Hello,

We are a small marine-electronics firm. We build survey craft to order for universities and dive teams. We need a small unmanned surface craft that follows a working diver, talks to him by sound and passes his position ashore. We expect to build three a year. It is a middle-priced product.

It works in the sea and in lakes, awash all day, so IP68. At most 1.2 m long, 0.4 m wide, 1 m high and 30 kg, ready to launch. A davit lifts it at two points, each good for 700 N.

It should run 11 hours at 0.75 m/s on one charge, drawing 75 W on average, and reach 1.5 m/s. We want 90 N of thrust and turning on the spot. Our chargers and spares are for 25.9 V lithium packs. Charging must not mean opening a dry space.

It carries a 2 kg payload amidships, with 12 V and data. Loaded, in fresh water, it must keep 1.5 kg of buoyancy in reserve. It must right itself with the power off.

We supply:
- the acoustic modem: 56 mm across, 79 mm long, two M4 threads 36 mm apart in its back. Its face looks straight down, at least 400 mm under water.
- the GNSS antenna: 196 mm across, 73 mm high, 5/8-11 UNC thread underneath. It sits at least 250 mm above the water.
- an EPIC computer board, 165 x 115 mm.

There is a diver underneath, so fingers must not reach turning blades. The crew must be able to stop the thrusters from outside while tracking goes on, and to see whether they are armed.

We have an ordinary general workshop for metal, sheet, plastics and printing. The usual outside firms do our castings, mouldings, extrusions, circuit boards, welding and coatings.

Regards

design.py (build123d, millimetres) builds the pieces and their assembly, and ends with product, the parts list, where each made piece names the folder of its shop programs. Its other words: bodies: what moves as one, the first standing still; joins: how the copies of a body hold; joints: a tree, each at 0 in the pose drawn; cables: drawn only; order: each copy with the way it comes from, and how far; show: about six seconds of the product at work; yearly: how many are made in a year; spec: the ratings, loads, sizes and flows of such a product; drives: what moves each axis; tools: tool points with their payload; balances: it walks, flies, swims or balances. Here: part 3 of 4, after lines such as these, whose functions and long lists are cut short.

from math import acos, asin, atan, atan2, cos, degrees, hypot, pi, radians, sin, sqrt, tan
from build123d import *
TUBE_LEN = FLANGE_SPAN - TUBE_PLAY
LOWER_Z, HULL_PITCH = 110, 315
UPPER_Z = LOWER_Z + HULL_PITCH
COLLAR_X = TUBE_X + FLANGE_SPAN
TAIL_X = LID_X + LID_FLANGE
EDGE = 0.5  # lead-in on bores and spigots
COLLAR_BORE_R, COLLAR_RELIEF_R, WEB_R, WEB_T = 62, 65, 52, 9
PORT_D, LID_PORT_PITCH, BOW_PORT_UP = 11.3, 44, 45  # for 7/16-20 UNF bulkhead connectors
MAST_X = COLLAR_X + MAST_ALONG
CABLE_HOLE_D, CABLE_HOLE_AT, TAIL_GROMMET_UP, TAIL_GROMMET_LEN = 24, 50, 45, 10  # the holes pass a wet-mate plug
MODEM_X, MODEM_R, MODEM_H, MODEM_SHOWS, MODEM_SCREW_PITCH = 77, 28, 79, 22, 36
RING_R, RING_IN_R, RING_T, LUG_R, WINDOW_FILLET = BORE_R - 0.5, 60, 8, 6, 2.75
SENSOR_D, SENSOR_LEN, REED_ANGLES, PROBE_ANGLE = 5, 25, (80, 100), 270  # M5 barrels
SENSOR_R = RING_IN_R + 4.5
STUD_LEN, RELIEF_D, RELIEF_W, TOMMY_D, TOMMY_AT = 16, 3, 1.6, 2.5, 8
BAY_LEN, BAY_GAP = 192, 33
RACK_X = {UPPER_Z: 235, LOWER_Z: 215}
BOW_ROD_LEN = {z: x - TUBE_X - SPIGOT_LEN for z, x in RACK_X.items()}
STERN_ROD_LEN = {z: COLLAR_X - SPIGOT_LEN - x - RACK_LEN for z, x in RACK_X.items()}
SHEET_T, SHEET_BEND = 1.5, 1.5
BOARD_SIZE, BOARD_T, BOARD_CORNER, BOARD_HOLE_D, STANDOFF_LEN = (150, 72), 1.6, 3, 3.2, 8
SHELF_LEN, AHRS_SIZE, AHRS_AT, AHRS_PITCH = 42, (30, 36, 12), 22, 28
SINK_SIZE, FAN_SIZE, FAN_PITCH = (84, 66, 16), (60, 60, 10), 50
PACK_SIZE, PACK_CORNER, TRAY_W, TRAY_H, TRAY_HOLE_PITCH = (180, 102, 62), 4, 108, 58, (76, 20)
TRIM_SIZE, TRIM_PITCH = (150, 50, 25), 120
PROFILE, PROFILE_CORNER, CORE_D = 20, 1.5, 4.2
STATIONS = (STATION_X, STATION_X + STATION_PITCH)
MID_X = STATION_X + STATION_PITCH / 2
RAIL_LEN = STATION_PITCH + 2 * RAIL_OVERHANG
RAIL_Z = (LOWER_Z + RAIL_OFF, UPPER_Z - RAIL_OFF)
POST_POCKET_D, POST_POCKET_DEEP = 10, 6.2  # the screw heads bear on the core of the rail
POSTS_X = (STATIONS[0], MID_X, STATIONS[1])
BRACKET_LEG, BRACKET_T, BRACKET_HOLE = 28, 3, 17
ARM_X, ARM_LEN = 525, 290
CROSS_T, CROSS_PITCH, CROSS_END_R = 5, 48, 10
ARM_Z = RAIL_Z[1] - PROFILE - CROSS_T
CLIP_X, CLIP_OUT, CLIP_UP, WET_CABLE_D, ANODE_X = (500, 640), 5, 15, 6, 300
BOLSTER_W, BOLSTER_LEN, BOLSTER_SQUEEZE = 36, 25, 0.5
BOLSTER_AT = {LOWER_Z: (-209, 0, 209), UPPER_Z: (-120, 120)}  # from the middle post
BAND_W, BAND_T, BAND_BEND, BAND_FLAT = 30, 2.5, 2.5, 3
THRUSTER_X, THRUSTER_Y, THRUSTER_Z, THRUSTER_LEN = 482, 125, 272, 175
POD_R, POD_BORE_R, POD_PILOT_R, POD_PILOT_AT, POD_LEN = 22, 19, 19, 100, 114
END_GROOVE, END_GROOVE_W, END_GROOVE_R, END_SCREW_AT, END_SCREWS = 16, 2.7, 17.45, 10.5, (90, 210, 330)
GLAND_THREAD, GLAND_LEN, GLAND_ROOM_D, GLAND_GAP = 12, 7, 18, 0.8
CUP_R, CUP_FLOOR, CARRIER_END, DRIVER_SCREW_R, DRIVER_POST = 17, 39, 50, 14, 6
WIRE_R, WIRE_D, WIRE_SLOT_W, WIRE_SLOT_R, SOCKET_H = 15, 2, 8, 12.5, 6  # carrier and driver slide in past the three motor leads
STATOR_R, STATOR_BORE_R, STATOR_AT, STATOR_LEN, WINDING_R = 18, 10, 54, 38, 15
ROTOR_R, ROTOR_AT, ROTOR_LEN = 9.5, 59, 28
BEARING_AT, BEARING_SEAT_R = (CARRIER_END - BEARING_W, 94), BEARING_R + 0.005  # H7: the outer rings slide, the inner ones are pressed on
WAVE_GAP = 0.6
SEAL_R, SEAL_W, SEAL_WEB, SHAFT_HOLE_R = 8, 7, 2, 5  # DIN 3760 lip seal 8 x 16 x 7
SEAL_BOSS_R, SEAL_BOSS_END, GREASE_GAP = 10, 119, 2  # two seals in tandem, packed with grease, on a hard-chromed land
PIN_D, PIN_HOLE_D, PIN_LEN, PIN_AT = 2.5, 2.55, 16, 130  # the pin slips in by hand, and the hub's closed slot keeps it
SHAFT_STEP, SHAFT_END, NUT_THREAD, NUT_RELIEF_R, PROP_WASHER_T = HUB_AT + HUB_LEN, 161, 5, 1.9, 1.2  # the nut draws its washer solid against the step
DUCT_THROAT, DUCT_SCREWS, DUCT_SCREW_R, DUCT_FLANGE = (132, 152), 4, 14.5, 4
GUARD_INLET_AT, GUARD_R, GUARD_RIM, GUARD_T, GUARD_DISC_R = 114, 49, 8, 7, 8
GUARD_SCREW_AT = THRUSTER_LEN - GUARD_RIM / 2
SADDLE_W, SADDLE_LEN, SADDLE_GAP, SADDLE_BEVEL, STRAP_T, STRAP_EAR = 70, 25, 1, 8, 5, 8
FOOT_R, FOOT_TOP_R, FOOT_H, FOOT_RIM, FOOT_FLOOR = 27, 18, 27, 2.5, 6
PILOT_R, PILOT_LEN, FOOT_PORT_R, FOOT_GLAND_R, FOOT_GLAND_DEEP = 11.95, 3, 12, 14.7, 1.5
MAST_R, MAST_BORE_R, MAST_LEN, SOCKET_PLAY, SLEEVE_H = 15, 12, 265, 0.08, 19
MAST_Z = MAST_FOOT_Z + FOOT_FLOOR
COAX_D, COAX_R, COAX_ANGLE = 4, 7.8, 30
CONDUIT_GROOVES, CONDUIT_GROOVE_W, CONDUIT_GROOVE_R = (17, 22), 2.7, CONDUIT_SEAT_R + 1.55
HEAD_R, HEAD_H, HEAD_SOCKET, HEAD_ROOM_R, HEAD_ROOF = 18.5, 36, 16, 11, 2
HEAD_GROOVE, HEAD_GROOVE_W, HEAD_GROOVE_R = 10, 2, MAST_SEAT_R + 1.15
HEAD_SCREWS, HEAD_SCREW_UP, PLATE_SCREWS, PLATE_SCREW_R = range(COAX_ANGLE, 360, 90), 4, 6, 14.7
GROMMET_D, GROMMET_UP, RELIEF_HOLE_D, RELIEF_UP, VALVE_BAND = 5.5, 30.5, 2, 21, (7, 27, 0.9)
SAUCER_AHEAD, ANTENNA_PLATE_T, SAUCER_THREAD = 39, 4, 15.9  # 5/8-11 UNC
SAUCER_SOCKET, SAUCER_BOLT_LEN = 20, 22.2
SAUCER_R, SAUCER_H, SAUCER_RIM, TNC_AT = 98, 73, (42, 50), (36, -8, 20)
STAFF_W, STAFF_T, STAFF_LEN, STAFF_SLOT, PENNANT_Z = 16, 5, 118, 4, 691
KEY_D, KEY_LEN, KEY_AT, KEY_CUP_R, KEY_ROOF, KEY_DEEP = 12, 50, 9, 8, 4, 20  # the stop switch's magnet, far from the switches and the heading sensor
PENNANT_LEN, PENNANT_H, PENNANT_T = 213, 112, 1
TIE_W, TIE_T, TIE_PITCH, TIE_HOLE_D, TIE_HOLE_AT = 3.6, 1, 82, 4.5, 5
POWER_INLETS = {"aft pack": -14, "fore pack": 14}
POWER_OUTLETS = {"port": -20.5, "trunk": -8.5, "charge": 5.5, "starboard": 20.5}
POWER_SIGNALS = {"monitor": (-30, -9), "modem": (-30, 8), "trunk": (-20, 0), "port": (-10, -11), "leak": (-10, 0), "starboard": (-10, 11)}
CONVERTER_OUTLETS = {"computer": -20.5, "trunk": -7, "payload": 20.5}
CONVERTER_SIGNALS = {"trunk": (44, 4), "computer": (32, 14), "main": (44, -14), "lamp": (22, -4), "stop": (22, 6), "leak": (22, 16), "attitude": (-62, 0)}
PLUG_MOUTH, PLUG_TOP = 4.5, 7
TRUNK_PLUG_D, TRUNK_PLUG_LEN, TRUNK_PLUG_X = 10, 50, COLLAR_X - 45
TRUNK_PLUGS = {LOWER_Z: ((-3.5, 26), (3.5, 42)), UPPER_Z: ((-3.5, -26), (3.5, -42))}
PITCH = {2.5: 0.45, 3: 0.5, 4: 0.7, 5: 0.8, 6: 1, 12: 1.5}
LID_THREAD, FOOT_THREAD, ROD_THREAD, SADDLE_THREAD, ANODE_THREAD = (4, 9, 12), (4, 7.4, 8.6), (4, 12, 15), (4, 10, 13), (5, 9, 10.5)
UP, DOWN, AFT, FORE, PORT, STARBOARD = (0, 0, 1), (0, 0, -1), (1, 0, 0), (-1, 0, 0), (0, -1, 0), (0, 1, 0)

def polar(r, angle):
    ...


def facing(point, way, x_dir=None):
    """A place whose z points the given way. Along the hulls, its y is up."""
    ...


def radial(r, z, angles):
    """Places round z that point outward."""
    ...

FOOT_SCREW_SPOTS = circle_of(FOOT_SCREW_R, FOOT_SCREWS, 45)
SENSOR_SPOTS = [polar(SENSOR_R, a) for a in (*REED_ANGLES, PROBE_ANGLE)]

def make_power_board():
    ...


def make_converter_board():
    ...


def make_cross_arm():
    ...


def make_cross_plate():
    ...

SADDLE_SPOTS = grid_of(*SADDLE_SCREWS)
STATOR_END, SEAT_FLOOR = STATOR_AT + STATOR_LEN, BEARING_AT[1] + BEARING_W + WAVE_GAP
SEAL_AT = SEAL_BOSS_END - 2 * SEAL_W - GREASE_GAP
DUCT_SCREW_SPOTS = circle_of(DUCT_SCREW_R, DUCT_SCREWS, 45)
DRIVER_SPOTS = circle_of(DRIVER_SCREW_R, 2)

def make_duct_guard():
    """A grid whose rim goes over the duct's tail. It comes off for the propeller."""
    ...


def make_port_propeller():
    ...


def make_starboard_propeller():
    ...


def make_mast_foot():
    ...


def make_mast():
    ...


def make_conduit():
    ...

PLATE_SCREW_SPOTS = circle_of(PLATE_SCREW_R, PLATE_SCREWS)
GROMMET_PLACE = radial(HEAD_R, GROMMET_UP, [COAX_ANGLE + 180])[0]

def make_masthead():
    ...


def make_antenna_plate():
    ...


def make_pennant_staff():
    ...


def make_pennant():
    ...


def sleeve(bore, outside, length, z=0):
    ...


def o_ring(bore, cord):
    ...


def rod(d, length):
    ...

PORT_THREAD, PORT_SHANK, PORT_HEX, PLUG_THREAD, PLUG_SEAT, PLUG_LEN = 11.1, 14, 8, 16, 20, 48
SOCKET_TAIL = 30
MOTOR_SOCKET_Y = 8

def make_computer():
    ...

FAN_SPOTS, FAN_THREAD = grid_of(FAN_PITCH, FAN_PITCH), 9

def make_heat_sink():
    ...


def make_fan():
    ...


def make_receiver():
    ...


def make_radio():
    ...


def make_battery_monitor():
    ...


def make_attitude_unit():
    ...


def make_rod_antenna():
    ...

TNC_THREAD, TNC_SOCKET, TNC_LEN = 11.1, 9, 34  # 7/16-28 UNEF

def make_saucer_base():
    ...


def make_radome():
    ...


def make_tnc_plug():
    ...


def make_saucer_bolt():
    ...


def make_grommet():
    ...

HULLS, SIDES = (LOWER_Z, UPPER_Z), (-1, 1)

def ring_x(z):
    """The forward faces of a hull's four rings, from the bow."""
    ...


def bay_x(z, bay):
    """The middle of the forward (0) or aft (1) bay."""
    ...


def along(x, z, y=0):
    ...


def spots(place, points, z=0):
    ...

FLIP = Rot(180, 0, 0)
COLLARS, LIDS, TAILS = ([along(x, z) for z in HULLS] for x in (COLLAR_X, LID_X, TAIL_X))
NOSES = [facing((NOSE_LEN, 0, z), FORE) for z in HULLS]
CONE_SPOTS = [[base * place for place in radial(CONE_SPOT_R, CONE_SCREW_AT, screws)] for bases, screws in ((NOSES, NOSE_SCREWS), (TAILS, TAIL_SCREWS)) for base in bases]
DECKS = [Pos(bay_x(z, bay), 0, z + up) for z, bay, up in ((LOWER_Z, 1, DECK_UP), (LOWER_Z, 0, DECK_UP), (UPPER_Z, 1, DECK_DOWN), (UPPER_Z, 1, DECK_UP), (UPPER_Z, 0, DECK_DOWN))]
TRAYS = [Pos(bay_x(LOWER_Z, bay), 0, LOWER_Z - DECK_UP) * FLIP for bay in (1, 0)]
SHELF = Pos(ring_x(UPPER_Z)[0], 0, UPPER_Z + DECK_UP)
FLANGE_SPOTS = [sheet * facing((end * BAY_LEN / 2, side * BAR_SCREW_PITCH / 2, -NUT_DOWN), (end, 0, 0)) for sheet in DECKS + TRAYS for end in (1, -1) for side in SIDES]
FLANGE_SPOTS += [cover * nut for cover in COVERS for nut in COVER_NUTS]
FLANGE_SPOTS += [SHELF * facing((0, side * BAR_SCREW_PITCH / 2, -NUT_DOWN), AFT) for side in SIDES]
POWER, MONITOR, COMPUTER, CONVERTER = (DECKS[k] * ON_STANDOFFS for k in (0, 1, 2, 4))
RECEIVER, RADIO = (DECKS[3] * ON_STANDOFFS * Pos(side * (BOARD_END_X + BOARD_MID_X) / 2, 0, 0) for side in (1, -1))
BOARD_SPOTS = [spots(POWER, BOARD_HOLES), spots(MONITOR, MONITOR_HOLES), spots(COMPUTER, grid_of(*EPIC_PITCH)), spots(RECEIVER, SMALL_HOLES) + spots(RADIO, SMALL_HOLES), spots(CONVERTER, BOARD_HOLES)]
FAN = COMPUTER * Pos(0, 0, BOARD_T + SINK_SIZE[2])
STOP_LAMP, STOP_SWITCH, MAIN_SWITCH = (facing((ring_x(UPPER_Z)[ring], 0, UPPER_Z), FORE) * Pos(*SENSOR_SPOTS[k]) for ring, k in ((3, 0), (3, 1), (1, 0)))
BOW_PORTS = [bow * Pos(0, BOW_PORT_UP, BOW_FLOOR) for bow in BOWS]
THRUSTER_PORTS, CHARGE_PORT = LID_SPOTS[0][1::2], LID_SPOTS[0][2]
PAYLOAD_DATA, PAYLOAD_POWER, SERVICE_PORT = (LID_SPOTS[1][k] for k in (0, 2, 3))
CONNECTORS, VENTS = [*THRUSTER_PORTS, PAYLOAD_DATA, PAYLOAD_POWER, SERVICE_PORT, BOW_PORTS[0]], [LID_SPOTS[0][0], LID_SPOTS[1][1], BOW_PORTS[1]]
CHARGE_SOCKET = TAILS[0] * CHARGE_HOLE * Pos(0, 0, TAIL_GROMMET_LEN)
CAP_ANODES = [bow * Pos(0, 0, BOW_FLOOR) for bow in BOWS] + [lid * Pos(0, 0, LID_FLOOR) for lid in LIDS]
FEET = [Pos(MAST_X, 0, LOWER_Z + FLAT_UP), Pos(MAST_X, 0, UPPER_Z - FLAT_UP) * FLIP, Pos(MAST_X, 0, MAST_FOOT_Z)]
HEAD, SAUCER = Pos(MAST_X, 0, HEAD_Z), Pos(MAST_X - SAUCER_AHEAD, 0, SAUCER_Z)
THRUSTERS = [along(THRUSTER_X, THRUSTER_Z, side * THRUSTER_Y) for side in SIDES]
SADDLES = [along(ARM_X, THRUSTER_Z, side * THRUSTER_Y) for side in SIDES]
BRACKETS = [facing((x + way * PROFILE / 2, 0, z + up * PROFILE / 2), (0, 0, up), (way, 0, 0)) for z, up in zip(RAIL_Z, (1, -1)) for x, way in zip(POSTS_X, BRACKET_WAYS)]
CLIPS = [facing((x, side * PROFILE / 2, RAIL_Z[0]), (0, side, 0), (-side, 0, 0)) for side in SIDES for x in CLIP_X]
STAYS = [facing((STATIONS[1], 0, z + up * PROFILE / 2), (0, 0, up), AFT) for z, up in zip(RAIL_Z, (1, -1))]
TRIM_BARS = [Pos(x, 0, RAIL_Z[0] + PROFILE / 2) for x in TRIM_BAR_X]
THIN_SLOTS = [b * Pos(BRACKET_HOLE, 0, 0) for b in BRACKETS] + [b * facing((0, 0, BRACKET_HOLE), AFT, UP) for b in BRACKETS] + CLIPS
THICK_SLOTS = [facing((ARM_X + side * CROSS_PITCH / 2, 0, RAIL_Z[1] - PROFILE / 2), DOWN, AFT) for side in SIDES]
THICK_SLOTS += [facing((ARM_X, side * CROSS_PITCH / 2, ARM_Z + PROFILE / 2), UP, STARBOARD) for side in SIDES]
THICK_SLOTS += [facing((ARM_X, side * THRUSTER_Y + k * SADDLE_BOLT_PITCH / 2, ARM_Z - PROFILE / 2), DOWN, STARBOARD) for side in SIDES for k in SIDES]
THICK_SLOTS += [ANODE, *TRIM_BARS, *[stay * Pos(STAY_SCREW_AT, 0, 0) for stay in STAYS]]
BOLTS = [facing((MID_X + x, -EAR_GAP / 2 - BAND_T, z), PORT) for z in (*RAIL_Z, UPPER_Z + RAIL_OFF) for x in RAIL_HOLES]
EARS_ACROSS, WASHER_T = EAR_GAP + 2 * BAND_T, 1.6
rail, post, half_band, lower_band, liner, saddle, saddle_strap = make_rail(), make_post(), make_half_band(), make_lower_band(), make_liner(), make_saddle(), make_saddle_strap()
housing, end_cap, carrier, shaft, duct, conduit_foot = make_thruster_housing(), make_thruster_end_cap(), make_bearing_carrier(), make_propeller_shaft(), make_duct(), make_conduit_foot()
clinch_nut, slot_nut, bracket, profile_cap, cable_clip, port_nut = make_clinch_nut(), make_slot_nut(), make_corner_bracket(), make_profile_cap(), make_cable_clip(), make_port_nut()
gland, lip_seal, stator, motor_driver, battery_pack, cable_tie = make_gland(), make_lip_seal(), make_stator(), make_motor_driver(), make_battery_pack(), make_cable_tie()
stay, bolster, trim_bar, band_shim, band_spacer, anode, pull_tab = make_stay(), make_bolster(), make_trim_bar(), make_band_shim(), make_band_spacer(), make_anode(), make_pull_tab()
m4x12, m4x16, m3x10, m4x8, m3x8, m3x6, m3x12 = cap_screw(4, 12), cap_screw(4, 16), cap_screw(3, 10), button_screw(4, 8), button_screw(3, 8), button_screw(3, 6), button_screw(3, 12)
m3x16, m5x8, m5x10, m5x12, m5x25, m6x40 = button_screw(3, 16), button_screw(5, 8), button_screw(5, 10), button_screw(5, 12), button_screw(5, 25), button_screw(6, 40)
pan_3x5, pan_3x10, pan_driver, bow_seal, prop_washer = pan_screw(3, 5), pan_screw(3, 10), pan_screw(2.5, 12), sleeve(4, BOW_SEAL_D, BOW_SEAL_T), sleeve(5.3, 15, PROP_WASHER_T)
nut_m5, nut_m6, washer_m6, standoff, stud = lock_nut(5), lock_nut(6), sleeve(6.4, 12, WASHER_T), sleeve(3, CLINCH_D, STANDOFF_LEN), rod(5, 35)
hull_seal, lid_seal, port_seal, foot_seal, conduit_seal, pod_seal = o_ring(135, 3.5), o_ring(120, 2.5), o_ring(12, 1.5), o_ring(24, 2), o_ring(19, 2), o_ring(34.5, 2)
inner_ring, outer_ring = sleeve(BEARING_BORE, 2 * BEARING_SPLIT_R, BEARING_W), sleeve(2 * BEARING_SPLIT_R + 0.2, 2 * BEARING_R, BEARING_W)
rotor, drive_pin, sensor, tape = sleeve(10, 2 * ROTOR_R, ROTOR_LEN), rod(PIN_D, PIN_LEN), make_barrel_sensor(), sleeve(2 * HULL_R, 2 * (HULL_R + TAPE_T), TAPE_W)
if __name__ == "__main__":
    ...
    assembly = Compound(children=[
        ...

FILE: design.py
        *[tray * Pos(side * TRIM_PITCH / 2, 0, TRIM_SIZE[2]) * nut_m5 for tray in TRAYS for side in SIDES],  # Trim nut
        POWER * make_power_board(),  # Power board-1
        MONITOR * make_battery_monitor(),  # Battery monitor-1
        COMPUTER * make_computer(),  # Computer-1
        COMPUTER * Pos(0, 0, BOARD_T) * make_heat_sink(),  # Computer heat sink-1
        FAN * make_fan(),  # Fan-1
        *[place * m3x16 for place in spots(FAN, FAN_SPOTS, FAN_SIZE[2])],  # Fan screw
        RECEIVER * make_receiver(),  # GNSS receiver-1
        RADIO * make_radio(),  # Radio-1
        CONVERTER * make_converter_board(),  # Converter board-1
        SHELF * Pos(-AHRS_AT, 0, 0) * make_attitude_unit(),  # Attitude unit-1
        *[SHELF * Pos(-AHRS_AT, side * AHRS_PITCH / 2, -SHEET_T) * FLIP * m3x6 for side in SIDES],  # Sensor screw
        *[place * sensor for place in (STOP_SWITCH, MAIN_SWITCH)],  # Reed switch
        STOP_LAMP * sensor,  # Stop lamp-1
        *[along(ring_x(z)[3] + RING_T, z) * Pos(*SENSOR_SPOTS[2]) * sensor for z in HULLS],  # Leak probe
        *[along(TRUNK_PLUG_X, z + up, y) * rod(TRUNK_PLUG_D, TRUNK_PLUG_LEN) for z in HULLS for y, up in TRUNK_PLUGS[z]],  # Trunk plug

        *[along(MID_X, z) * Rot(0, 0, turn) * rail for z, turn in zip(RAIL_Z, (180, 0))],  # Rail
        *[Pos(x, 0, sum(RAIL_Z) / 2) * post for x in POSTS_X],  # Post
        facing((ARM_X, 0, ARM_Z), STARBOARD, AFT) * make_cross_arm(),  # Cross-arm-1
        Pos(ARM_X, 0, ARM_Z + PROFILE / 2) * make_cross_plate(),  # Cross plate-1
        *[facing((x, 0, z + side * (PROFILE / 2 - POST_POCKET_DEEP)), (0, 0, side)) * m5x25 for z, side in zip(RAIL_Z, SIDES) for x in POSTS_X],  # Post screw
        *[place * bracket for place in BRACKETS],  # Corner bracket
        *[place * slot_nut for place in THIN_SLOTS + THICK_SLOTS],  # Slot nut
        *[place * Pos(0, 0, BRACKET_T) * m5x8 for place in THIN_SLOTS],  # Bracket screw
        *[place * Pos(0, 0, CROSS_T) * m5x10 for place in THICK_SLOTS],  # Frame screw
        *[facing((MID_X + end * RAIL_LEN / 2, 0, z), (end, 0, 0)) * profile_cap for end in SIDES for z in RAIL_Z],  # Profile cap
        *[facing((ARM_X, side * ARM_LEN / 2, ARM_Z), (0, side, 0), AFT) * profile_cap for side in SIDES],  # Profile cap
        *[place * cable_clip for place in CLIPS],  # Cable clip
        *[place * stay for place in STAYS],  # Stay
        *[place * trim_bar for place in TRIM_BARS],  # Trim bar
        *[along(MID_X + x - BOLSTER_LEN / 2, z) * Rot(0, 0, turn) * bolster for z, turn in zip(HULLS, (0, 180)) for x in BOLSTER_AT[z]],  # Bolster
        *[along(x, z) * Rot(0, 0, turn) * liner for z, turn in zip(HULLS, (0, 180)) for x in STATIONS],  # Liner
        *[along(x, LOWER_Z) * lower_band for x in STATIONS],  # Lower band
        *[along(x, UPPER_Z) * Rot(0, 0, turn) * half_band for turn in (180, 0) for x in STATIONS],  # Half band
        *[facing((x, side * PROFILE / 2, z), (0, side, 0), AFT) * band_shim for z in RAIL_Z for x in STATIONS for side in SIDES],  # Band shim
        *[place * Pos(0, 0, -BAND_T) * FLIP * band_spacer for place in BOLTS[8:]],  # Band spacer
        *[place * m6x40 for place in BOLTS],  # Band bolt
        *[place * Pos(0, 0, -EARS_ACROSS) * FLIP * washer_m6 for place in BOLTS],  # Band washer
        *[place * Pos(0, 0, -EARS_ACROSS - WASHER_T) * FLIP * nut_m6 for place in BOLTS],  # Band nut

        *[place * saddle for place in SADDLES],  # Saddle
        *[place * saddle_strap for place in SADDLES],  # Saddle strap
        *[place * facing((x, EDGE - SADDLE_GAP - STRAP_EAR, z), PORT) * m4x16 for place in SADDLES for x, z in SADDLE_SPOTS],  # Strap screw
        *[place * housing for place in THRUSTERS],  # Thruster housing
        *[place * end_cap for place in THRUSTERS],  # Thruster end cap
        *[place * carrier for place in THRUSTERS],  # Bearing carrier
        *[place * Pos(0, 0, END_GROOVE + END_GROOVE_W / 2) * pod_seal for place in THRUSTERS],  # Thruster O-ring
        *[place * spot * m3x8 for place in THRUSTERS for spot in radial(POD_R, END_SCREW_AT, END_SCREWS)],  # End cap screw
        *[place * Pos(0, 0, -GLAND_GAP) * FLIP * gland for place in THRUSTERS],  # Cable gland
        *[place * Pos(0, 0, -GLAND_GAP / 2) * sleeve(GLAND_THREAD, 15, 1, -0.5) for place in THRUSTERS],  # Gland washer
        *[place * Pos(0, 0, CUP_FLOOR) * FLIP * motor_driver for place in THRUSTERS],  # Motor driver
        *[spot * FLIP * pan_driver for place in THRUSTERS for spot in spots(place, DRIVER_SPOTS, CUP_FLOOR - DRIVER_POST - BOARD_T)],  # Driver screw
        *[place * Pos(0, 0, STATOR_AT) * stator for place in THRUSTERS],  # Stator
        *[place * Pos(0, 0, ROTOR_AT) * rotor for place in THRUSTERS],  # Rotor
        *[place * shaft for place in THRUSTERS],  # Propeller shaft
        *[place * Pos(0, 0, z) * inner_ring for place in THRUSTERS for z in BEARING_AT],  # Bearing inner ring
        *[place * Pos(0, 0, z) * outer_ring for place in THRUSTERS for z in BEARING_AT],  # Bearing outer ring
        *[place * Pos(0, 0, SEAT_FLOOR - WAVE_GAP) * sleeve(15.5, 18.8, WAVE_GAP + 0.1) for place in THRUSTERS],  # Wave washer
        *[place * Pos(0, 0, z) * lip_seal for place in THRUSTERS for z in (SEAL_AT, SEAL_BOSS_END - SEAL_W)],  # Lip seal
        *[place * duct for place in THRUSTERS],  # Duct
        *[spot * m3x10 for place in THRUSTERS for spot in spots(place, DUCT_SCREW_SPOTS, POD_LEN + DUCT_FLANGE)],  # Duct screw
        *[place * facing((-PIN_LEN / 2, 0, PIN_AT), AFT) * drive_pin for place in THRUSTERS],  # Drive pin
        THRUSTERS[0] * make_port_propeller(),  # Port propeller-1
        THRUSTERS[1] * make_starboard_propeller(),  # Starboard propeller-1
        *[place * Pos(0, 0, SHAFT_STEP) * prop_washer for place in THRUSTERS],  # Propeller washer
        *[place * Pos(0, 0, SHAFT_STEP + PROP_WASHER_T) * nut_m5 for place in THRUSTERS],  # Propeller nut
        *[place * make_duct_guard() for place in THRUSTERS],  # Duct guard
        *[place * spot * m3x8 for place in THRUSTERS for spot in radial(GUARD_R, GUARD_SCREW_AT, END_SCREWS)],  # Guard screw

        *[place * conduit_foot for place in FEET[:2]],  # Conduit foot
        FEET[2] * make_mast_foot(),  # Mast foot-1
        *[place * Pos(0, 0, -FOOT_GLAND_DEEP / 2) * foot_seal for place in FEET],  # Foot O-ring
        *[spot * m4x12 for place in FEET for spot in spots(place, FOOT_SCREW_SPOTS, FOOT_FLOOR)],  # Foot screw
        *[place * Pos(0, 0, z + CONDUIT_GROOVE_W / 2) * conduit_seal for place in FEET[:2] for z in CONDUIT_GROOVES],  # Conduit O-ring
        FEET[0] * Pos(0, 0, FOOT_FLOOR) * make_conduit(),  # Conduit-1
        Pos(MAST_X, 0, MAST_Z) * Rot(0, 0, COAX_ANGLE) * make_mast(),  # Mast-1
        Pos(MAST_X, 0, MAST_Z) * make_rod_antenna(),  # Rod antenna-1
        FEET[2] * Pos(0, 0, FOOT_H) * sleeve(2 * MAST_R, 2 * MAST_R + 1.4, SLEEVE_H),  # Mast sleeve-1
        HEAD * make_masthead(),  # Masthead-1
        HEAD * Pos(0, 0, HEAD_GROOVE + HEAD_GROOVE_W / 2) * o_ring(29, 1.5),  # Head O-ring-1
        *[HEAD * place * pan_3x5 for place in radial(HEAD_R, HEAD_SCREW_UP, HEAD_SCREWS)],  # Head screw
        HEAD * Pos(0, 0, VALVE_BAND[0]) * sleeve(2 * HEAD_R - 0.75, 2 * (HEAD_R + VALVE_BAND[2]), VALVE_BAND[1] - VALVE_BAND[0]),  # Relief band-1
        *[place * make_grommet() for place in (HEAD * GROMMET_PLACE, FEET[2] * Pos(*polar(COAX_R, COAX_ANGLE), -PILOT_LEN) * FLIP)],  # Grommet
        HEAD * Pos(0, 0, HEAD_H) * make_antenna_plate(),  # Antenna plate-1
        *[place * pan_3x10 for place in spots(HEAD, PLATE_SCREW_SPOTS, HEAD_H + ANTENNA_PLATE_T)],  # Plate screw
        SAUCER * make_saucer_base(),  # Saucer base-1
        SAUCER * make_radome(),  # Radome-1
        SAUCER * Pos(0, 0, -ANTENNA_PLATE_T) * FLIP * make_saucer_bolt(),  # Saucer bolt-1
        SAUCER * facing(TNC_AT, PORT) * make_tnc_plug(),  # Coax plug-1
        Pos(MAST_X + MAST_R, 0, PENNANT_Z) * make_pennant_staff(),  # Pennant staff-1
        Pos(MAST_X + MAST_R + KEY_AT, 0, PENNANT_Z - STAFF_LEN / 2 - KEY_ROOF - KEY_LEN) * rod(KEY_D, KEY_LEN),  # Magnetic key-1
        facing((MAST_X + MAST_R + STAFF_W - STAFF_SLOT, PENNANT_T / 2, PENNANT_Z), PORT, AFT) * make_pennant(),  # Pennant-1
        *[Pos(MAST_X, 0, PENNANT_Z + side * TIE_PITCH / 2) * cable_tie for side in SIDES],  # Cable tie
    ])


# ---------------------------------------------------------------- cables

def cable(d, finish, *corners, bend=3.3):
    """A cable laid in straight runs, with a bend of so many diameters at each corner."""
    points = [Vector(p) for p in corners]
    ways = [(b - a).normalized() for a, b in zip(points, points[1:])]
    through = [(points[0], ways[0])]
    for corner, before, after in zip(points[1:], ways, ways[1:]):
        back = bend * d * tan(radians(before.get_angle(after)) / 2)
        through += [(corner - before * back, before), (corner + after * back, after)]
    through.append((points[-1], ways[-1]))
    return {"d": d, "finish": finish, "through": [["craft", [round(v, 2) for v in p], [round(v, 4) for v in way]] for p, way in through]}


def on(place, x, y, z):
    return tuple((place * Pos(x, y, z)).position)


def lower(x, y, z):
    return x, y, LOWER_Z + z


def upper(x, y, z):
    return x, y, UPPER_Z + z


def mouth(board, end, y):
    """Where a lead enters the plug at a board's forward (-1) or aft (1) edge."""
    return on(board, end * BOARD_SIZE[0] / 2, y, BOARD_T + PLUG_MOUTH)


def riser(board, spot, z):
    """The top of an upright plug, and the corner above it at the height z."""
    x, y, top = on(board, *spot, BOARD_T + PLUG_TOP)
    return (x, y, top), (x, y, z)


def inside(port, lead):
    """The inner end of a connector, and a corner that far in from it."""
    return on(port, 0, 0, -PORT_SHANK), on(port, 0, 0, -PORT_SHANK - lead)


def bight(port, y, z):
    """A lead's slack in the stern, on its way to a connector: it lets the lid be drawn off and laid aside."""
    return (COLLAR_X - 78, y, z), (COLLAR_X - 42, y, z), *inside(port, 84)[::-1]


def trunk(k, d, finish, below, above):
    """Three lengths: from the power board to the lower plug, through the conduit, and from the upper plug to the converter board."""
    (y, low), (_, high) = (TRUNK_PLUGS[z][k] for z in HULLS)
    ahead, behind = TRUNK_PLUG_X - 15, TRUNK_PLUG_X + TRUNK_PLUG_LEN
    return [cable(d, finish, *below, lower(ahead, y, low), lower(TRUNK_PLUG_X, y, low)),
            cable(d, finish, lower(behind, y, low), lower(MAST_X, y, low), upper(MAST_X, y, high), upper(behind, y, high)),
            cable(d, finish, upper(TRUNK_PLUG_X, y, high), upper(ahead, y, high), *above)]


BLACK, RED, GREY, BLUE, WHITE = "black rubber", "red plastic", "grey plastic", "blue plastic", "white plastic"
LOW_GAP, HIGH_GAP = (ring_x(z)[1] + RING_T + BAY_GAP / 2 for z in HULLS)
LOW_END, HIGH_END = (ring_x(z)[3] + RING_T for z in HULLS)
POWER_UP, CONVERTER_UP = mouth(POWER, 1, 0)[2] - LOWER_Z, mouth(CONVERTER, 1, 0)[2] - UPPER_Z
OVERHEAD, BILGE, BOW_ROOM = LOWER_Z + 63, -38, inside(BOW_PORTS[0], 15)[1][0]
PACK_ENDS = (bay_x(LOWER_Z, 1) - PACK_SIZE[0] / 2, bay_x(LOWER_Z, 0) + PACK_SIZE[0] / 2)
COAX_X, COAX_Y = polar(COAX_R, COAX_ANGLE)
CLIP_Y, CLIP_Z = PROFILE / 2 + CLIP_OUT, RAIL_Z[0] + CLIP_UP

DRIVER_FACE = CUP_FLOOR - DRIVER_POST - BOARD_T

# Rails: 25.9 V from two 7S packs, 36 Ah, each through its own fuse F1 / F6 25 A and diode on the power board; 12 V 3 A and 5 V 3 A from the converter board.
# Port and starboard motor: 25.9 V, 9 A peak each, by relay K1 / K2 and fuse F2 / F3 10 A, a lid connector and a wet cable (2 x 1 mm2 and a data pair) to the
#   driver in the pod, which feeds three phases (1 mm2 each) and senses speed from the commutation. There are no brakes or encoders.
# Stop: both relay coils return through the data trunk, the stop reed switch and the watchdog's transistor in series; either drops the thrusters alone.
#   The stop lamp lies across the coils, and is lit while the thrusters are armed.
# Main switch: the other reed switch gates the transistor that feeds the power trunk (25.9 V, F4 5 A, two pins a pole), the relay coils, the modem and the battery monitor.
# Computer and payload connector: 12 V. Fan: 12 V from the computer; it carries the 25 W of the upper hull to the wet tube and caps.
# Receiver, radio: 5 V and data from the computer. Attitude unit, leak probes and watchdog: 5 V from the converter board.
# Charging: 29.4 V, 8 A, by the capped two-pin socket in the lower tail, F5 10 A, a transistor and a diode to each pack, so the socket is dead without a charger.
#   The charger also feeds the monitor, which balances the cells, reads the packs' thermistors and holds that transistor on only while all is well.
cables = [
    # Packs to the power board, and their balance leads to the monitor
    *[cable(5, RED, lower(x, y, 0), lower(LOW_GAP, y, 0), lower(LOW_GAP, y, POWER_UP), mouth(POWER, -1, y)) for x, y in zip(PACK_ENDS, POWER_INLETS.values())],
    *[cable(3, WHITE, lower(x, y, 0), lower(LOW_GAP, y, 0), lower(LOW_GAP, y, POWER_UP), mouth(MONITOR, 1, y)) for x, y in zip(PACK_ENDS, (-22, 22))],
    cable(2.5, BLUE, mouth(MONITOR, 1, -4), lower(LOW_GAP + 20, -4, POWER_UP), (LOW_GAP + 65, POWER_SIGNALS["monitor"][1], OVERHEAD), *riser(POWER, POWER_SIGNALS["monitor"], OVERHEAD)[::-1]),
    # Modem: it unplugs from the inner end of the bow connector, with slack to draw the cap; its own lead lies in a loop, so that the nose stands off for the hand
    cable(4, GREY, *inside(BOW_PORTS[0], 15), lower(BOW_ROOM, 0, -25), lower(BOW_ROOM, 28, -25), lower(BOW_ROOM, 28, BOW_PORT_UP), lower(RACK_X[LOWER_Z] + 15, 24, 48), lower(RACK_X[LOWER_Z] + 60, 4, 54),
          lower(LOW_GAP + 28, 4, 54), (LOW_GAP + 60, POWER_SIGNALS["modem"][1], OVERHEAD), *riser(POWER, POWER_SIGNALS["modem"], OVERHEAD)[::-1]),
    cable(WET_CABLE_D, BLACK, on(BOW_PORTS[0], 0, 0, PLUG_LEN), lower(MODEM_X - 12, 0, BOW_PORT_UP), lower(MODEM_X - 12, 44, 16), lower(MODEM_X + 44, 44, 2), lower(MODEM_X + 44, 0, 2), lower(MODEM_X, 0, 2), (MODEM_X, 0, MODEM_H + 8)),
    # Power and data to the thrusters' connectors, the charge lead and the lower leak probe
    *[cable(5, RED, mouth(POWER, 1, POWER_OUTLETS[name]), lower(LOW_END + 26, POWER_OUTLETS[name], POWER_UP), *bight(port, 28 * side, LOWER_Z - 20)) for name, side, port in zip(("port", "starboard"), SIDES, THRUSTER_PORTS)],
    *[cable(2.5, BLUE, *riser(POWER, POWER_SIGNALS[name], OVERHEAD), (LOW_END - 45, 14 * side, OVERHEAD), lower(LOW_END - 15, 14 * side, 54), lower(LOW_END + 26, 14 * side, 54), *bight(port, 36 * side, LOWER_Z - 16))
      for name, side, port in zip(("port", "starboard"), SIDES, THRUSTER_PORTS)],
    cable(5, RED, mouth(POWER, 1, POWER_OUTLETS["charge"]), lower(LOW_END + 26, POWER_OUTLETS["charge"], POWER_UP), *bight(CHARGE_PORT, 12, LOWER_Z - 54)),
    cable(WET_CABLE_D, BLACK, on(CHARGE_PORT, 0, 0, PLUG_LEN), on(TAILS[0], LID_PORT_PITCH / 2, -LID_PORT_PITCH / 2, 102), on(TAILS[0], 8, 30, 102), on(TAILS[0], 8, 0, CABLE_HOLE_AT), on(CHARGE_SOCKET, 0, 0, -SOCKET_TAIL)),
    cable(2, WHITE, *riser(POWER, POWER_SIGNALS["leak"], OVERHEAD - 4), (LOW_END - 45, -6, OVERHEAD - 4), lower(LOW_END - 15, -6, 55), lower(LOW_END + 20, -6, 55), lower(LOW_END + 40, -14, 55), lower(LOW_END + 40, -14, -20), lower(LOW_END + 40, 0, -SENSOR_R),
          lower(LOW_END - RING_T + SENSOR_LEN, 0, -SENSOR_R)),
    # The two trunks, through the conduit to the converter board
    *trunk(0, 6, RED, [mouth(POWER, 1, POWER_OUTLETS["trunk"]), lower(LOW_END + 20, POWER_OUTLETS["trunk"], POWER_UP)],
           [upper(HIGH_END + 12, -4, BILGE), upper(HIGH_GAP + 12, CONVERTER_OUTLETS["trunk"], BILGE), upper(HIGH_GAP - 12, CONVERTER_OUTLETS["trunk"], CONVERTER_UP), mouth(CONVERTER, 1, CONVERTER_OUTLETS["trunk"])]),
    *trunk(1, 4, GREY, [*riser(POWER, POWER_SIGNALS["trunk"], OVERHEAD), (LOW_END - 45, 0, OVERHEAD), lower(LOW_END - 15, 0, 55), lower(LOW_END + 20, 0, 55)],
           [upper(HIGH_END + 12, 4, BILGE), upper(HIGH_GAP + 12, 4, BILGE), upper(HIGH_GAP - 12, 4, 10), upper(HIGH_GAP - 35, 4, 10), upper(HIGH_GAP - 55, 4, 19), *riser(CONVERTER, CONVERTER_SIGNALS["trunk"], UPPER_Z + 19)[::-1]]),
    # Converter board to computer, payload connector, stop switch and lamp, main switch, leak probe and attitude unit
    cable(4, RED, mouth(CONVERTER, 1, CONVERTER_OUTLETS["computer"]), on(COMPUTER, -82, CONVERTER_OUTLETS["computer"], BOARD_T + PLUG_MOUTH)),
    cable(3, BLUE, *riser(CONVERTER, CONVERTER_SIGNALS["computer"], UPPER_Z + 17), upper(HIGH_GAP - 60, 14, 17), upper(HIGH_GAP - 30, 14, 11), upper(HIGH_GAP + 20, 14, 11), on(COMPUTER, -82, 14, 8)),
    cable(4, RED, mouth(CONVERTER, 1, CONVERTER_OUTLETS["payload"]), upper(HIGH_GAP - 12, CONVERTER_OUTLETS["payload"], CONVERTER_UP), upper(HIGH_GAP + 12, CONVERTER_OUTLETS["payload"], BILGE), upper(HIGH_END + 14, 22, BILGE), *bight(PAYLOAD_POWER, 34, UPPER_Z + 18)),
    *[cable(2, WHITE, upper(HIGH_END - SENSOR_LEN, y, z), upper(HIGH_END - 50, y, z), upper(HIGH_END - 90, y / 2, 55), upper(HIGH_GAP + 6, y / 2, 55), upper(HIGH_GAP + 6, y / 2, 14), upper(HIGH_GAP - 45, y / 2, 14), upper(HIGH_GAP - 60, y / 2, 24),
            *riser(CONVERTER, CONVERTER_SIGNALS[name], UPPER_Z + 24)[::-1]) for name, (y, z) in zip(("stop", "lamp"), SENSOR_SPOTS)],
    cable(2, WHITE, on(MAIN_SWITCH, 0, 0, SENSOR_LEN - RING_T), *riser(CONVERTER, CONVERTER_SIGNALS["main"], on(MAIN_SWITCH, 0, 0, 0)[2])[::-1]),
    cable(2, WHITE, upper(HIGH_END - RING_T + SENSOR_LEN, 0, -SENSOR_R), upper(HIGH_END + 35, 0, -SENSOR_R), upper(HIGH_END + 35, 10, -46), upper(HIGH_GAP + 8, 10, -46), upper(HIGH_GAP - 12, 10, 6), upper(HIGH_GAP - 35, 10, 6),
          upper(HIGH_GAP - 60, 19, 21), *riser(CONVERTER, CONVERTER_SIGNALS["leak"], UPPER_Z + 21)[::-1]),
    cable(2.5, BLACK, on(SHELF, AHRS_SIZE[0] / 2 - AHRS_AT, 0, 4), on(SHELF, 20, 0, 4), upper(RACK_X[UPPER_Z] + 42, 0, 18), riser(CONVERTER, CONVERTER_SIGNALS["attitude"], 0)[0]),
    # Computer to fan, receiver, radio and the two data connectors on the upper lid
    cable(2, RED, on(FAN, 24, FAN_SIZE[1] / 2, 3), on(FAN, 24, 48, 3), on(COMPUTER, 24, 48, BOARD_T + 9)),
    cable(3, BLUE, on(COMPUTER, 82, 20, 6), upper(HIGH_END + 16, 20, 2.5), upper(HIGH_END + 16, 20, POWER_UP), on(RECEIVER, 35, 20, BOARD_T + PLUG_MOUTH)),
    cable(4, BLUE, on(COMPUTER, -82, 34, 9), upper(HIGH_GAP + 2, 34, 5.5), upper(HIGH_GAP + 2, 16, POWER_UP), on(RADIO, -35, 16, BOARD_T + PLUG_MOUTH)),
    cable(4, BLUE, on(COMPUTER, 82.5, -25, 8), upper(HIGH_END + 14, -25, 4.5), *bight(PAYLOAD_DATA, -34, UPPER_Z + 18)),
    cable(4, BLUE, on(COMPUTER, 82.5, -3, 8), upper(HIGH_END + 14, -3, 4.5), *bight(SERVICE_PORT, 14, UPPER_Z - 28)),
    # Coaxial leads down the mast; their board ends are crimped on after they are threaded through the grommets
    cable(COAX_D, BLACK, on(SAUCER, TNC_AT[0], TNC_AT[1] - TNC_LEN, TNC_AT[2]), on(SAUCER, TNC_AT[0], -50, TNC_AT[2]),
          on(SAUCER, 24, -88, 10), on(SAUCER, 17, -104, -1), on(SAUCER, 13, -106, -13), on(SAUCER, 10, -98, -21), on(SAUCER, 7, -80, -23), on(SAUCER, 2, -48, -14), on(HEAD * GROMMET_PLACE, 0, 0, 20),
          on(HEAD, COAX_X, COAX_Y, GROMMET_UP), upper(MAST_X + COAX_X, COAX_Y, 42), upper(COLLAR_X - 45, 4, 42), upper(HIGH_END + 15, 4, POWER_UP), on(RECEIVER, 35, 4, BOARD_T + PLUG_MOUTH)),
    cable(3, BLACK, (MAST_X, 0, MAST_Z - 11), upper(MAST_X, 0, 45), upper(COLLAR_X - 45, -14, 45), upper(HIGH_END + 15, -14, 52), upper(HIGH_END - 70, -14, 52), on(RADIO, 35, -14, BOARD_T + PLUG_MOUTH)),
    # Wet cables from the lower lid to the thrusters, and the leads inside each pod
    *[cable(WET_CABLE_D, BLACK, on(port, 0, 0, PLUG_LEN), lower(TAIL_X + CABLE_HOLE_AT, side * LID_PORT_PITCH / 2, LID_PORT_PITCH / 2), lower(TAIL_X + CABLE_HOLE_AT, side * LID_PORT_PITCH / 2, 88), lower(MAST_X + 20, side * 36, 118),
            lower(COLLAR_X - 25, side * 36, 126), (STATIONS[1], side * 24, CLIP_Z + 2), (CLIP_X[1] + 25, side * CLIP_Y, CLIP_Z), (MID_X - 22, side * CLIP_Y, CLIP_Z), (MID_X - 50, side * 70, CLIP_Z + 25),
            (MID_X - 40, side * THRUSTER_Y, THRUSTER_Z), on(place, 0, 0, DRIVER_FACE - SOCKET_H)) for side, port, place in zip(SIDES, THRUSTER_PORTS, THRUSTERS)],
    *[cable(WIRE_D, RED, on(place, x, WIRE_R, STATOR_AT), on(place, x, WIRE_R, DRIVER_FACE - PLUG_MOUTH), on(place, x, MOTOR_SOCKET_Y, DRIVER_FACE - PLUG_MOUTH)) for place in THRUSTERS for x in (-WIRE_D, 0, WIRE_D)],
]


# ---------------------------------------------------------------- the product

def copy(name, k):
    return f"{name}-{k + 1}"


def copies(name, count, first=0):
    return [copy(name, first + k) for k in range(count)]


def put(names, way=None, travel=30, **more):
    return {"put": [names] if isinstance(names, str) else names, **({"from": list(way), "travel": travel} if way else {}), **more}


def stretched_on(names):
    return put(names, in_place="opened")


def way_of(place, sign=1):
    return [round(sign * v, 4) for v in place.z_axis.direction]


def one_by_one(name, first, places, travel=20):
    return [put(copy(name, first + k), way_of(place), travel) for k, place in enumerate(places)]


def group(name, *steps):
    return {"group": name, "steps": list(steps)}


def clinch_steps(sheet):
    return [put(copies("Clinch nut", 2, 4 * sheet), FORE, 10), put(copies("Clinch nut", 2, 4 * sheet + 2), AFT, 10)]


def board_range(k):
    return len(BOARD_SPOTS[k]), sum(len(b) for b in BOARD_SPOTS[:k])


def deck_group(k, boards, *more):
    return group(f"deck {k + 1}", put(copy("Deck", k)), *clinch_steps(k), put(copies("Standoff", *board_range(k)), DOWN, 15), *([put(copy("Face pad", k), DOWN, 25)] if k < 2 else []),
                 put(boards, UP), put(copies("Board screw", *board_range(k)), UP, 15), *more)


def tray_group(k):
    return group(f"tray {k + 1}", put(copy("Battery tray", k)), *clinch_steps(len(DECKS) + k), put(copies("Trim stud", 2, 2 * k), UP, 40), put(copy("Trim weight", k), DOWN, 40), put(copies("Trim nut", 2, 2 * k), DOWN, 15),
                 put(copy("Face pad", 2 + k), UP, 70), put([copy("Side pad", 2 * k), *copies("End pad", 2, 2 * k)], UP, 70))


def pack_steps(k):
    """A pack slides into the finished rack from the side, and its cover follows."""
    sheet = len(DECKS) + len(TRAYS) + k
    return [group(f"pack {k + 1}", put(copy("Battery pack", k)), put(copy("Pull tab", k), UP, 50)), put(f"@pack {k + 1}", PORT, 125),
            group(f"cover {k + 1}", put(copy("Tray cover", k)), *clinch_steps(sheet), put(copy("Side pad", 2 * k + 1), STARBOARD)), put(f"@cover {k + 1}", PORT),
            put(copies("Ring screw", 2, 4 * sheet), AFT, 15), put(copies("Ring screw", 2, 4 * sheet + 2), FORE, 15)]


def port_steps(k, outward):
    fitting = [*copies("Bulkhead connector", len(CONNECTORS)), "Charge connector-1", *copies("Vent plug", len(VENTS))][k]
    return [group(f"port {k + 1}", put(fitting), put(copy("Port O-ring", k), [-v for v in outward], 20)), put(f"@port {k + 1}", outward, 60), put(copy("Port nut", k), [-v for v in outward], 20)]


def anode_steps(k):
    return [put(copy("Anode", k + 1), way_of(CAP_ANODES[k]), 60), put(copy("Anode screw", k), way_of(CAP_ANODES[k]), 70)]


def shim_steps(h):
    return [put(copies("Band shim", 2, 4 * h), FORE, 50), put(copies("Band shim", 2, 4 * h + 2), AFT, 50)]


def bay_steps(h, bay, sheets):
    """A bay is built on its aft ring and goes on the rods before it; then come its own rods and its forward ring."""
    ring, name = 4 * h + 2 * bay, f"bay {2 * h + bay + 1}"
    switches = [put((["Reed switch-1", "Stop lamp-1"], "Reed switch-2")[bay], FORE)] if h else []
    steps = [put(copy("Rack ring", ring)), *([] if bay else [put(copy("Leak probe", h), AFT)]), *switches]
    for sheet, way in zip(sheets, ((FORE, 210), (DOWN if h else UP, 80))):
        steps += [put(f"@deck {sheet + 1}" if sheet < len(DECKS) else f"@tray {sheet - len(DECKS) + 1}", *way), put(copies("Ring screw", 2, 4 * sheet), AFT, 20)]
    shelf = [group("shelf", put("Sensor shelf-1"), put(copies("Clinch nut", 2, len(FLANGE_SPOTS) - 2), FORE, 10), put("Attitude unit-1", UP), put(copies("Sensor screw", 2), DOWN, 15)),
             group("bow ring", put(copy("Rack ring", ring + 1)), put("@shelf", FORE), put(copies("Ring screw", 2, len(FLANGE_SPOTS) - 2), AFT, 20))] if h and bay else []
    return [group(name, *steps), put("@" + name, FORE, 40), put(copies("Bay rod", 4, 8 * h + 4 * bay), FORE, 220), *shelf, put("@bow ring" if shelf else copy("Rack ring", ring + 1), FORE),
            put([s for sheet in sheets for s in copies("Ring screw", 2, 4 * sheet + 2)], FORE, 20)]


def foot_steps(k):
    name, way = (copy("Conduit foot", k) if k < 2 else "Mast foot-1"), way_of(FEET[k])
    seals = [stretched_on(copies("Conduit O-ring", 2, 2 * k))] if k < 2 else [put("Grommet-2", DOWN, 15)]
    return [group(f"foot {k + 1}", put(name), *seals, put(copy("Foot O-ring", k), way_of(FEET[k], -1), 10)), put(f"@foot {k + 1}", way), put(copies("Foot screw", 4, 4 * k), way, 35)]


def mast_steps():
    return [put("Rod antenna-1", UP, 40), put("Mast-1", UP, MAST_LEN), put("Mast sleeve-1", in_place="wound"),
            group("masthead", put("Masthead-1"), stretched_on("Head O-ring-1"), stretched_on("Relief band-1"), put("Grommet-1", way_of(GROMMET_PLACE)), put("Antenna plate-1", UP), put(copies("Plate screw", PLATE_SCREWS), UP),
                  put(["Saucer base-1", "Radome-1"], UP), put("Saucer bolt-1", DOWN), put("Coax plug-1", PORT, 80)),
            put("@masthead", UP), *one_by_one("Head screw", 0, radial(HEAD_R, 0, HEAD_SCREWS))]


def hull_group(h):
    """The rack, with the mast or the packs, is built and wired on the stern cap before the tube goes over it."""
    level = ("Lower", "Upper")[h]
    aft_sheets, fore_sheets = ((5, 0), (6, 1)) if h == 0 else ((3, 2), (4,))
    return group(f"{level.lower()} hull", put(f"{level} stern cap-1"), stretched_on(copies("Hull O-ring", 2, 2 * h)), put(copies(f"{level} stern rod", 4), FORE),
                 *bay_steps(h, 0, aft_sheets), put(copies("Gap rod", 4, 4 * h), FORE), *bay_steps(h, 1, fore_sheets), put(copies(f"{level} bow rod", 4), FORE),
                 *[s for k in ((0,), (1, 2))[h] for s in foot_steps(k)], *(mast_steps() if h else pack_steps(0) + pack_steps(1)), put(copy("Hull tube", h), FORE, TUBE_LEN),
                 group(f"bow {h + 1}", put(copy("Bow cap", h)), stretched_on(copies("Hull O-ring", 2, 4 + 2 * h)), *port_steps((5, 9)[h], FORE), *anode_steps(h)),
                 put(f"@bow {h + 1}", FORE, 50), put(copies("Bow seal", 4, 4 * h), FORE, 65), put(copies("Bow screw", 4, 4 * h), FORE, 75),
                 put(copies("Liner", 2, 2 * h), in_place="wound"), *([put(copies("Lower band", 2), FORE, 640)] if h == 0 else []))


def lid_steps(h):
    return [put(copies("Trunk plug", 2, 2 * h), AFT, 125),
            group(f"lid {h + 1}", put(copy("Stern lid", h)), stretched_on(copy("Lid O-ring", h)), *[s for k in ((0, 1, 6, 7), (2, 3, 4, 8))[h] for s in port_steps(k, AFT)], *anode_steps(2 + h)),
            put(f"@lid {h + 1}", AFT, 40), put(copies("Lid screw", 4, 4 * h), AFT, 45)]


def thruster_group(k):
    bearing = lambda n: [copy("Bearing inner ring", 2 * k + n), copy("Bearing outer ring", 2 * k + n)]
    return group(f"thruster {k + 1}", put(copy("Thruster housing", k)), put(copy("Stator", k), FORE, 95), put(copy("Wave washer", k), FORE, 105),
                 group(f"rotor {k + 1}", put(copy("Propeller shaft", k)), put(copy("Rotor", k), FORE, 50), put(bearing(0), FORE, 15), put(bearing(1), AFT, 70)), put(f"@rotor {k + 1}", FORE, 160),
                 put(copy("Bearing carrier", k), FORE, 55), put(copy("Motor driver", k), FORE, 40), put(copies("Driver screw", 2, 2 * k), FORE, 45),
                 group(f"end cap {k + 1}", put(copy("Thruster end cap", k)), stretched_on(copy("Thruster O-ring", k)), put(copy("Gland washer", k), FORE), put(copy("Cable gland", k), FORE)), put(f"@end cap {k + 1}", FORE),
                 *one_by_one("End cap screw", len(END_SCREWS) * k, [THRUSTERS[k] * p for p in radial(POD_R, 0, END_SCREWS)]),
                 *[put(ring, AFT, 60) for ring in copies("Lip seal", 2, 2 * k)], put(copy("Duct", k), AFT, 70), put(copies("Duct screw", 4, 4 * k), AFT, 70), put(copy("Drive pin", k), STARBOARD, 14),
                 put(PROPELLERS[k], AFT, 55), put(copy("Propeller washer", k), AFT), put(copy("Propeller nut", k), AFT),
                 put(copy("Duct guard", k), AFT), *one_by_one("Guard screw", len(END_SCREWS) * k, [THRUSTERS[k] * p for p in radial(GUARD_R, 0, END_SCREWS)]))


def cone_steps(k, name):
    return [put(name, way_of((NOSES + TAILS)[k]), 60), *one_by_one("Cone screw", sum(map(len, CONE_SPOTS[:k])), CONE_SPOTS[k])]


def made(folder, material, finish, **more):
    return {"folder": folder, "material": material, "finish": finish, **more}


def bought(name, finish, material, grams, *threads, **more):
    return {"bought": name, "finish": finish, "material": material, "grams": grams, **({"threads": list(threads)} if threads else {}), **more}


def standard(name):
    return {"bought": name, "material": STAINLESS, "finish": "stainless steel"}


def seal(name):
    return {"bought": name, "material": "rubber NBR", "finish": BLACK}


def thread(male, d, pitch, start, end, at=(0, 0)):
    return {"male": male, "d": d, "pitch": pitch, "from": [*at, start], "to": [*at, end]}


ALU, SHEET, STAINLESS, PROFILE_ALU = "aluminium 6061-T6", "aluminium 5052-H32", "stainless steel 316", "aluminium 6063-T6"
PALE, CONE_BLACK, POD_BLACK, ROD_WHITE, BOARD_GREEN = "#cfd0ad anodised", "#2e2d31 paint", "#1c1d1f anodised", "#e4e5e8 anodised", "#1d5c34 plastic"
PROPELLERS = ("Port propeller-1", "Starboard propeller-1")
SHANK_THREAD = thread(True, PORT_THREAD, 1.27, -2, -PORT_SHANK)
SENSOR_THREAD = thread(True, SENSOR_D, PITCH[SENSOR_D], 0, -RING_T)
NOSE_THREAD, SLEEVE_THREAD = thread(True, PLUG_THREAD, 1.5, PORT_HEX, PLUG_SEAT), thread(False, PLUG_THREAD, 1.5, PORT_HEX + 1, PLUG_SEAT)
MOTOR = "frameless brushless motor 36 x 38, 24 V 150 W, 0.3 N m, 4500 rpm"
COMPUTER_UNIT = "EPIC single-board computer 12 V 15 W with heat sink"
SAUCER_UNIT = "GNSS survey antenna L1/L2, 5/8-11 thread, TNC socket"
THIN = len(THIN_SLOTS)

product = {
    "name": "Autonomous surface vehicle",
    "yearly": 3,
    "pieces": {
        "Hull tube": made("hull_tube", "acrylic", "clear"),
        "Bow cap": made("bow_cap", ALU, PALE),
        "Lower stern cap": made("lower_stern_cap", ALU, PALE),
        "Upper stern cap": made("upper_stern_cap", ALU, PALE),
        "Stern lid": made("stern_lid", ALU, PALE),
        "Modem nose": made("modem_nose", "PA12", CONE_BLACK),
        "Nose cone": made("nose_cone", "PA12", CONE_BLACK),
        "Cable tail": made("cable_tail", "PA12", CONE_BLACK),
        "Tail cone": made("tail_cone", "PA12", CONE_BLACK),
        "Nose float": made("nose_float", "foam", "#e3d9a8 foam"),
        "Tail float": made("tail_float", "foam", "#e3d9a8 foam"),
        "Rack ring": made("rack_ring", "acetal (POM)", WHITE),
        **{f"{name} rod": made(name.lower().replace(" ", "_") + "_rod", ALU, ROD_WHITE, threads=[thread(False, 4, 0.7, 0, ROD_THREAD[1]), thread(True, 4, 0.7, length + RELIEF_W, length + stud_len)])
           for name, length, stud_len in (("Bay", BAY_LEN, STUD_LEN), ("Gap", BAY_GAP, STUD_LEN), ("Lower bow", BOW_ROD_LEN[LOWER_Z], STUD_LEN), ("Upper bow", BOW_ROD_LEN[UPPER_Z], STUD_LEN),
                                          ("Lower stern", STERN_ROD_LEN[LOWER_Z], WEB_T), ("Upper stern", STERN_ROD_LEN[UPPER_Z], WEB_T))},
        "Deck": made("deck", SHEET, "aluminium"),
        "Battery tray": made("battery_tray", SHEET, "aluminium"),
        "Tray cover": made("tray_cover", SHEET, "aluminium"),
        "Sensor shelf": made("sensor_shelf", SHEET, "aluminium"),
        "Face pad": made("face_pad", "PET", "black plastic"),
        "Side pad": made("side_pad", "foam", "black foam"),
        "End pad": made("end_pad", "ABS", "black plastic"),
        "Trim weight": made("trim_weight", "brass C360", "brass"),
        "Power board": made("power_board", "FR4", BOARD_GREEN),
        "Converter board": made("converter_board", "FR4", BOARD_GREEN),
        "Rail": made("rail", PROFILE_ALU, "aluminium"),
        "Post": made("post", PROFILE_ALU, "aluminium"),
        "Cross-arm": made("cross_arm", PROFILE_ALU, "aluminium"),
        "Cross plate": made("cross_plate", SHEET, "aluminium"),
        "Stay": made("stay", ALU, POD_BLACK),
        "Bolster": made("bolster", "foam", "black foam"),
        "Trim bar": made("trim_bar", STAINLESS, "stainless steel"),
        "Band shim": made("band_shim", STAINLESS, "stainless steel"),
        "Band spacer": made("band_spacer", STAINLESS, "stainless steel"),
        "Liner": made("liner", "foam", "black foam"),
        "Lower band": made("lower_band", STAINLESS, "stainless steel"),
        "Half band": made("half_band", STAINLESS, "stainless steel"),
        "Saddle": made("saddle", ALU, POD_BLACK),
        "Saddle strap": made("saddle_strap", ALU, POD_BLACK),
        "Thruster housing": made("thruster_housing", ALU, POD_BLACK),
        "Thruster end cap": made("thruster_end_cap", ALU, POD_BLACK),
        "Bearing carrier": made("bearing_carrier", ALU, "aluminium"),
        "Propeller shaft": made("propeller_shaft", STAINLESS, "stainless steel"),
        "Duct": made("duct", "PA12", "black plastic"),
        "Duct guard": made("duct_guard", "PA12", "black plastic"),
        "Port propeller": made("port_propeller", "PA12", "black plastic"),
        "Starboard propeller": made("starboard_propeller", "PA12", "black plastic"),
        "Conduit foot": made("conduit_foot", ALU, PALE),
        "Mast foot": made("mast_foot", ALU, PALE),
        "Conduit": made("conduit", "PC", "clear"),
        "Mast": made("mast", "acrylic", "clear"),
        "Masthead": made("masthead", ALU, PALE),
        "Antenna plate": made("antenna_plate", ALU, "aluminium"),
        "Pennant staff": made("pennant_staff", "ABS", WHITE),
        "Pennant": made("pennant", "ABS", "black plastic", flexible=True),

        "Hull O-ring": seal("ORING 135x3.5"), "Lid O-ring": seal("ORING 120x2.5"), "Port O-ring": seal("ORING 12x1.5"),
        "Foot O-ring": seal("ORING 24x2"), "Conduit O-ring": seal("ORING 19x2"), "Thruster O-ring": seal("ORING 34.5x2"), "Head O-ring": seal("ORING 29x1.5"),
        **{name: standard("ISO4762 M4x12") for name in ("Bow screw", "Lid screw", "Modem screw", "Foot screw")},
        **{name: standard("ISO7380 M3x6") for name in ("Board screw", "Sensor screw")},
        "Band washer": standard("ISO7089 M6"), "Band nut": standard("ISO7040 M6"), "Propeller nut": standard("ISO7040 M5"),
        "Cone screw": standard("ISO7380 M4x8"), "Ring screw": standard("ISO7380 M3x12"), "Bracket screw": standard("ISO7380 M5x8"), "Frame screw": standard("ISO7380 M5x10"),
        "Post screw": standard("ISO7380 M5x25"), "Trim nut": standard("ISO7040 M5"), "Anode screw": standard("ISO7380 M5x12"), "Fan screw": standard("ISO7380 M3x16"),
        "Band bolt": standard("ISO7380 M6x40"), "Strap screw": standard("ISO4762 M4x16"),
        "End cap screw": standard("ISO7380 M3x8"), "Guard screw": standard("ISO7380 M3x8"), "Driver screw": standard("ISO7045 M2.5x12"), "Duct screw": standard("ISO4762 M3x10"), "Drive pin": standard("ISO2338 2.5x16"),
        "Head screw": standard("ISO7045 M3x5"), "Plate screw": standard("ISO7045 M3x10"),
        "Clinch nut": standard("CLINCH M3"), "Standoff": standard("STANDOFF M3x8"), "Trim stud": standard("STUD M5x35"),
        "Bearing inner ring": {"bought": "BEARING 698"}, "Bearing outer ring": {"bought": "BEARING 698"}, "Cable gland": {"bought": "GLAND M12", "finish": "black plastic"},
        "Saucer bolt": bought("hexagon bolt 5/8-11 UNC x 7/8, A4", "stainless steel", STAINLESS, 69, thread(True, SAUCER_THREAD, 2.31, 0, -SAUCER_BOLT_LEN)),
        "Propeller washer": bought("large washer ISO 7093 M5, 5.3 x 15 x 1.2, A4", "stainless steel", STAINLESS, 1.5),
        "Bow seal": bought("self-centring bonded seal M4, 7.2 x 1, NBR lip in an A4 ring", "stainless steel", STAINLESS, 0.2),
        "Slot nut": bought("slot nut M5 for 20 x 20 profile, A4", "stainless steel", STAINLESS, 2.4, thread(False, 5, 0.8, -0.6, -5.2)),
        "Corner bracket": bought("corner bracket 28 x 28 for 20 x 20 profile", "black paint", "aluminium A380", 11),
        "Profile cap": bought("end cap with barbed peg for 20 x 20 profile", "black plastic", "PA6", 1.4),
        "Cable clip": bought("snap-in cable clip 6 mm, M5 hole", "black plastic", "PA6", 1.2),
        "Anode": bought("zinc disc anode 25 x 10", "zinc", "zinc", 26),
        "Seam tape": bought("PVC sealing tape 19 mm", "#151517 plastic", "PVC", 3.5, flexible=True),
        "Cable tie": bought("cable tie 3.6 mm", "black plastic", "PA6", 0.6, flexible=True),
        "Magnetic key": bought("magnetic key, neodymium disc 10 x 5 sealed in a plastic rod 12 x 50", "red plastic", "ABS", 9),
        "Mast sleeve": bought("self-amalgamating rubber tape 19 mm", BLACK, "rubber EPDM", 1.5),
        "Relief band": bought("silicone band 36 x 20 (one-way relief valve)", "#8e1f2f rubber", "silicone", 1.9),
        "Grommet": bought("cable grommet for 4 mm cable", BLACK, "rubber EPDM", 0.2),
        "Tail grommet": bought("split grommet 25 x 10 for 6 mm cable", BLACK, "rubber EPDM", 5),
        "Socket grommet": bought("split grommet 25 x 10 with a 16 mm hole", BLACK, "rubber EPDM", 3.5),
        "Blind grommet": bought("blind grommet 25 x 10", BLACK, "rubber EPDM", 5.5),
        "Pull tab": bought("self-adhesive polyester pull tab 25 x 80", "red plastic", "PET", 0.8, flexible=True),
        "Gland washer": bought("sealing washer 12 x 15 x 1", BLACK, "rubber NBR", 0.1),
        "Wave washer": bought("wave spring washer for a 698 bearing, 1.6 free, 0.25 solid, 20 N", "stainless steel", "stainless spring steel 301", 0.3, flexible=True),
        "Trunk plug": bought("keyed in-line plug and socket M8, 60 V 4 A a pin", "black plastic", "PA6", 9),
        "Lip seal": bought("shaft lip seal DIN 3760 A 8 x 16 x 7 with stainless spring", BLACK, "rubber NBR", 1.5),
        "Bulkhead connector": bought("wet-mate bulkhead connector 7/16-20 UNF, 4 pins, 300 V 10 A a pin", "brass", "brass C360", 36, SHANK_THREAD, NOSE_THREAD),
        "Charge connector": bought("wet-mate bulkhead connector 7/16-20 UNF, 2 pins, 300 V 10 A a pin", "brass", "brass C360", 36, SHANK_THREAD, NOSE_THREAD),
        "Charge plug": bought("wet-mate cable plug with locking sleeve, 2 pins, 300 V 10 A a pin", "black plastic", "acetal (POM)", 16, SLEEVE_THREAD),
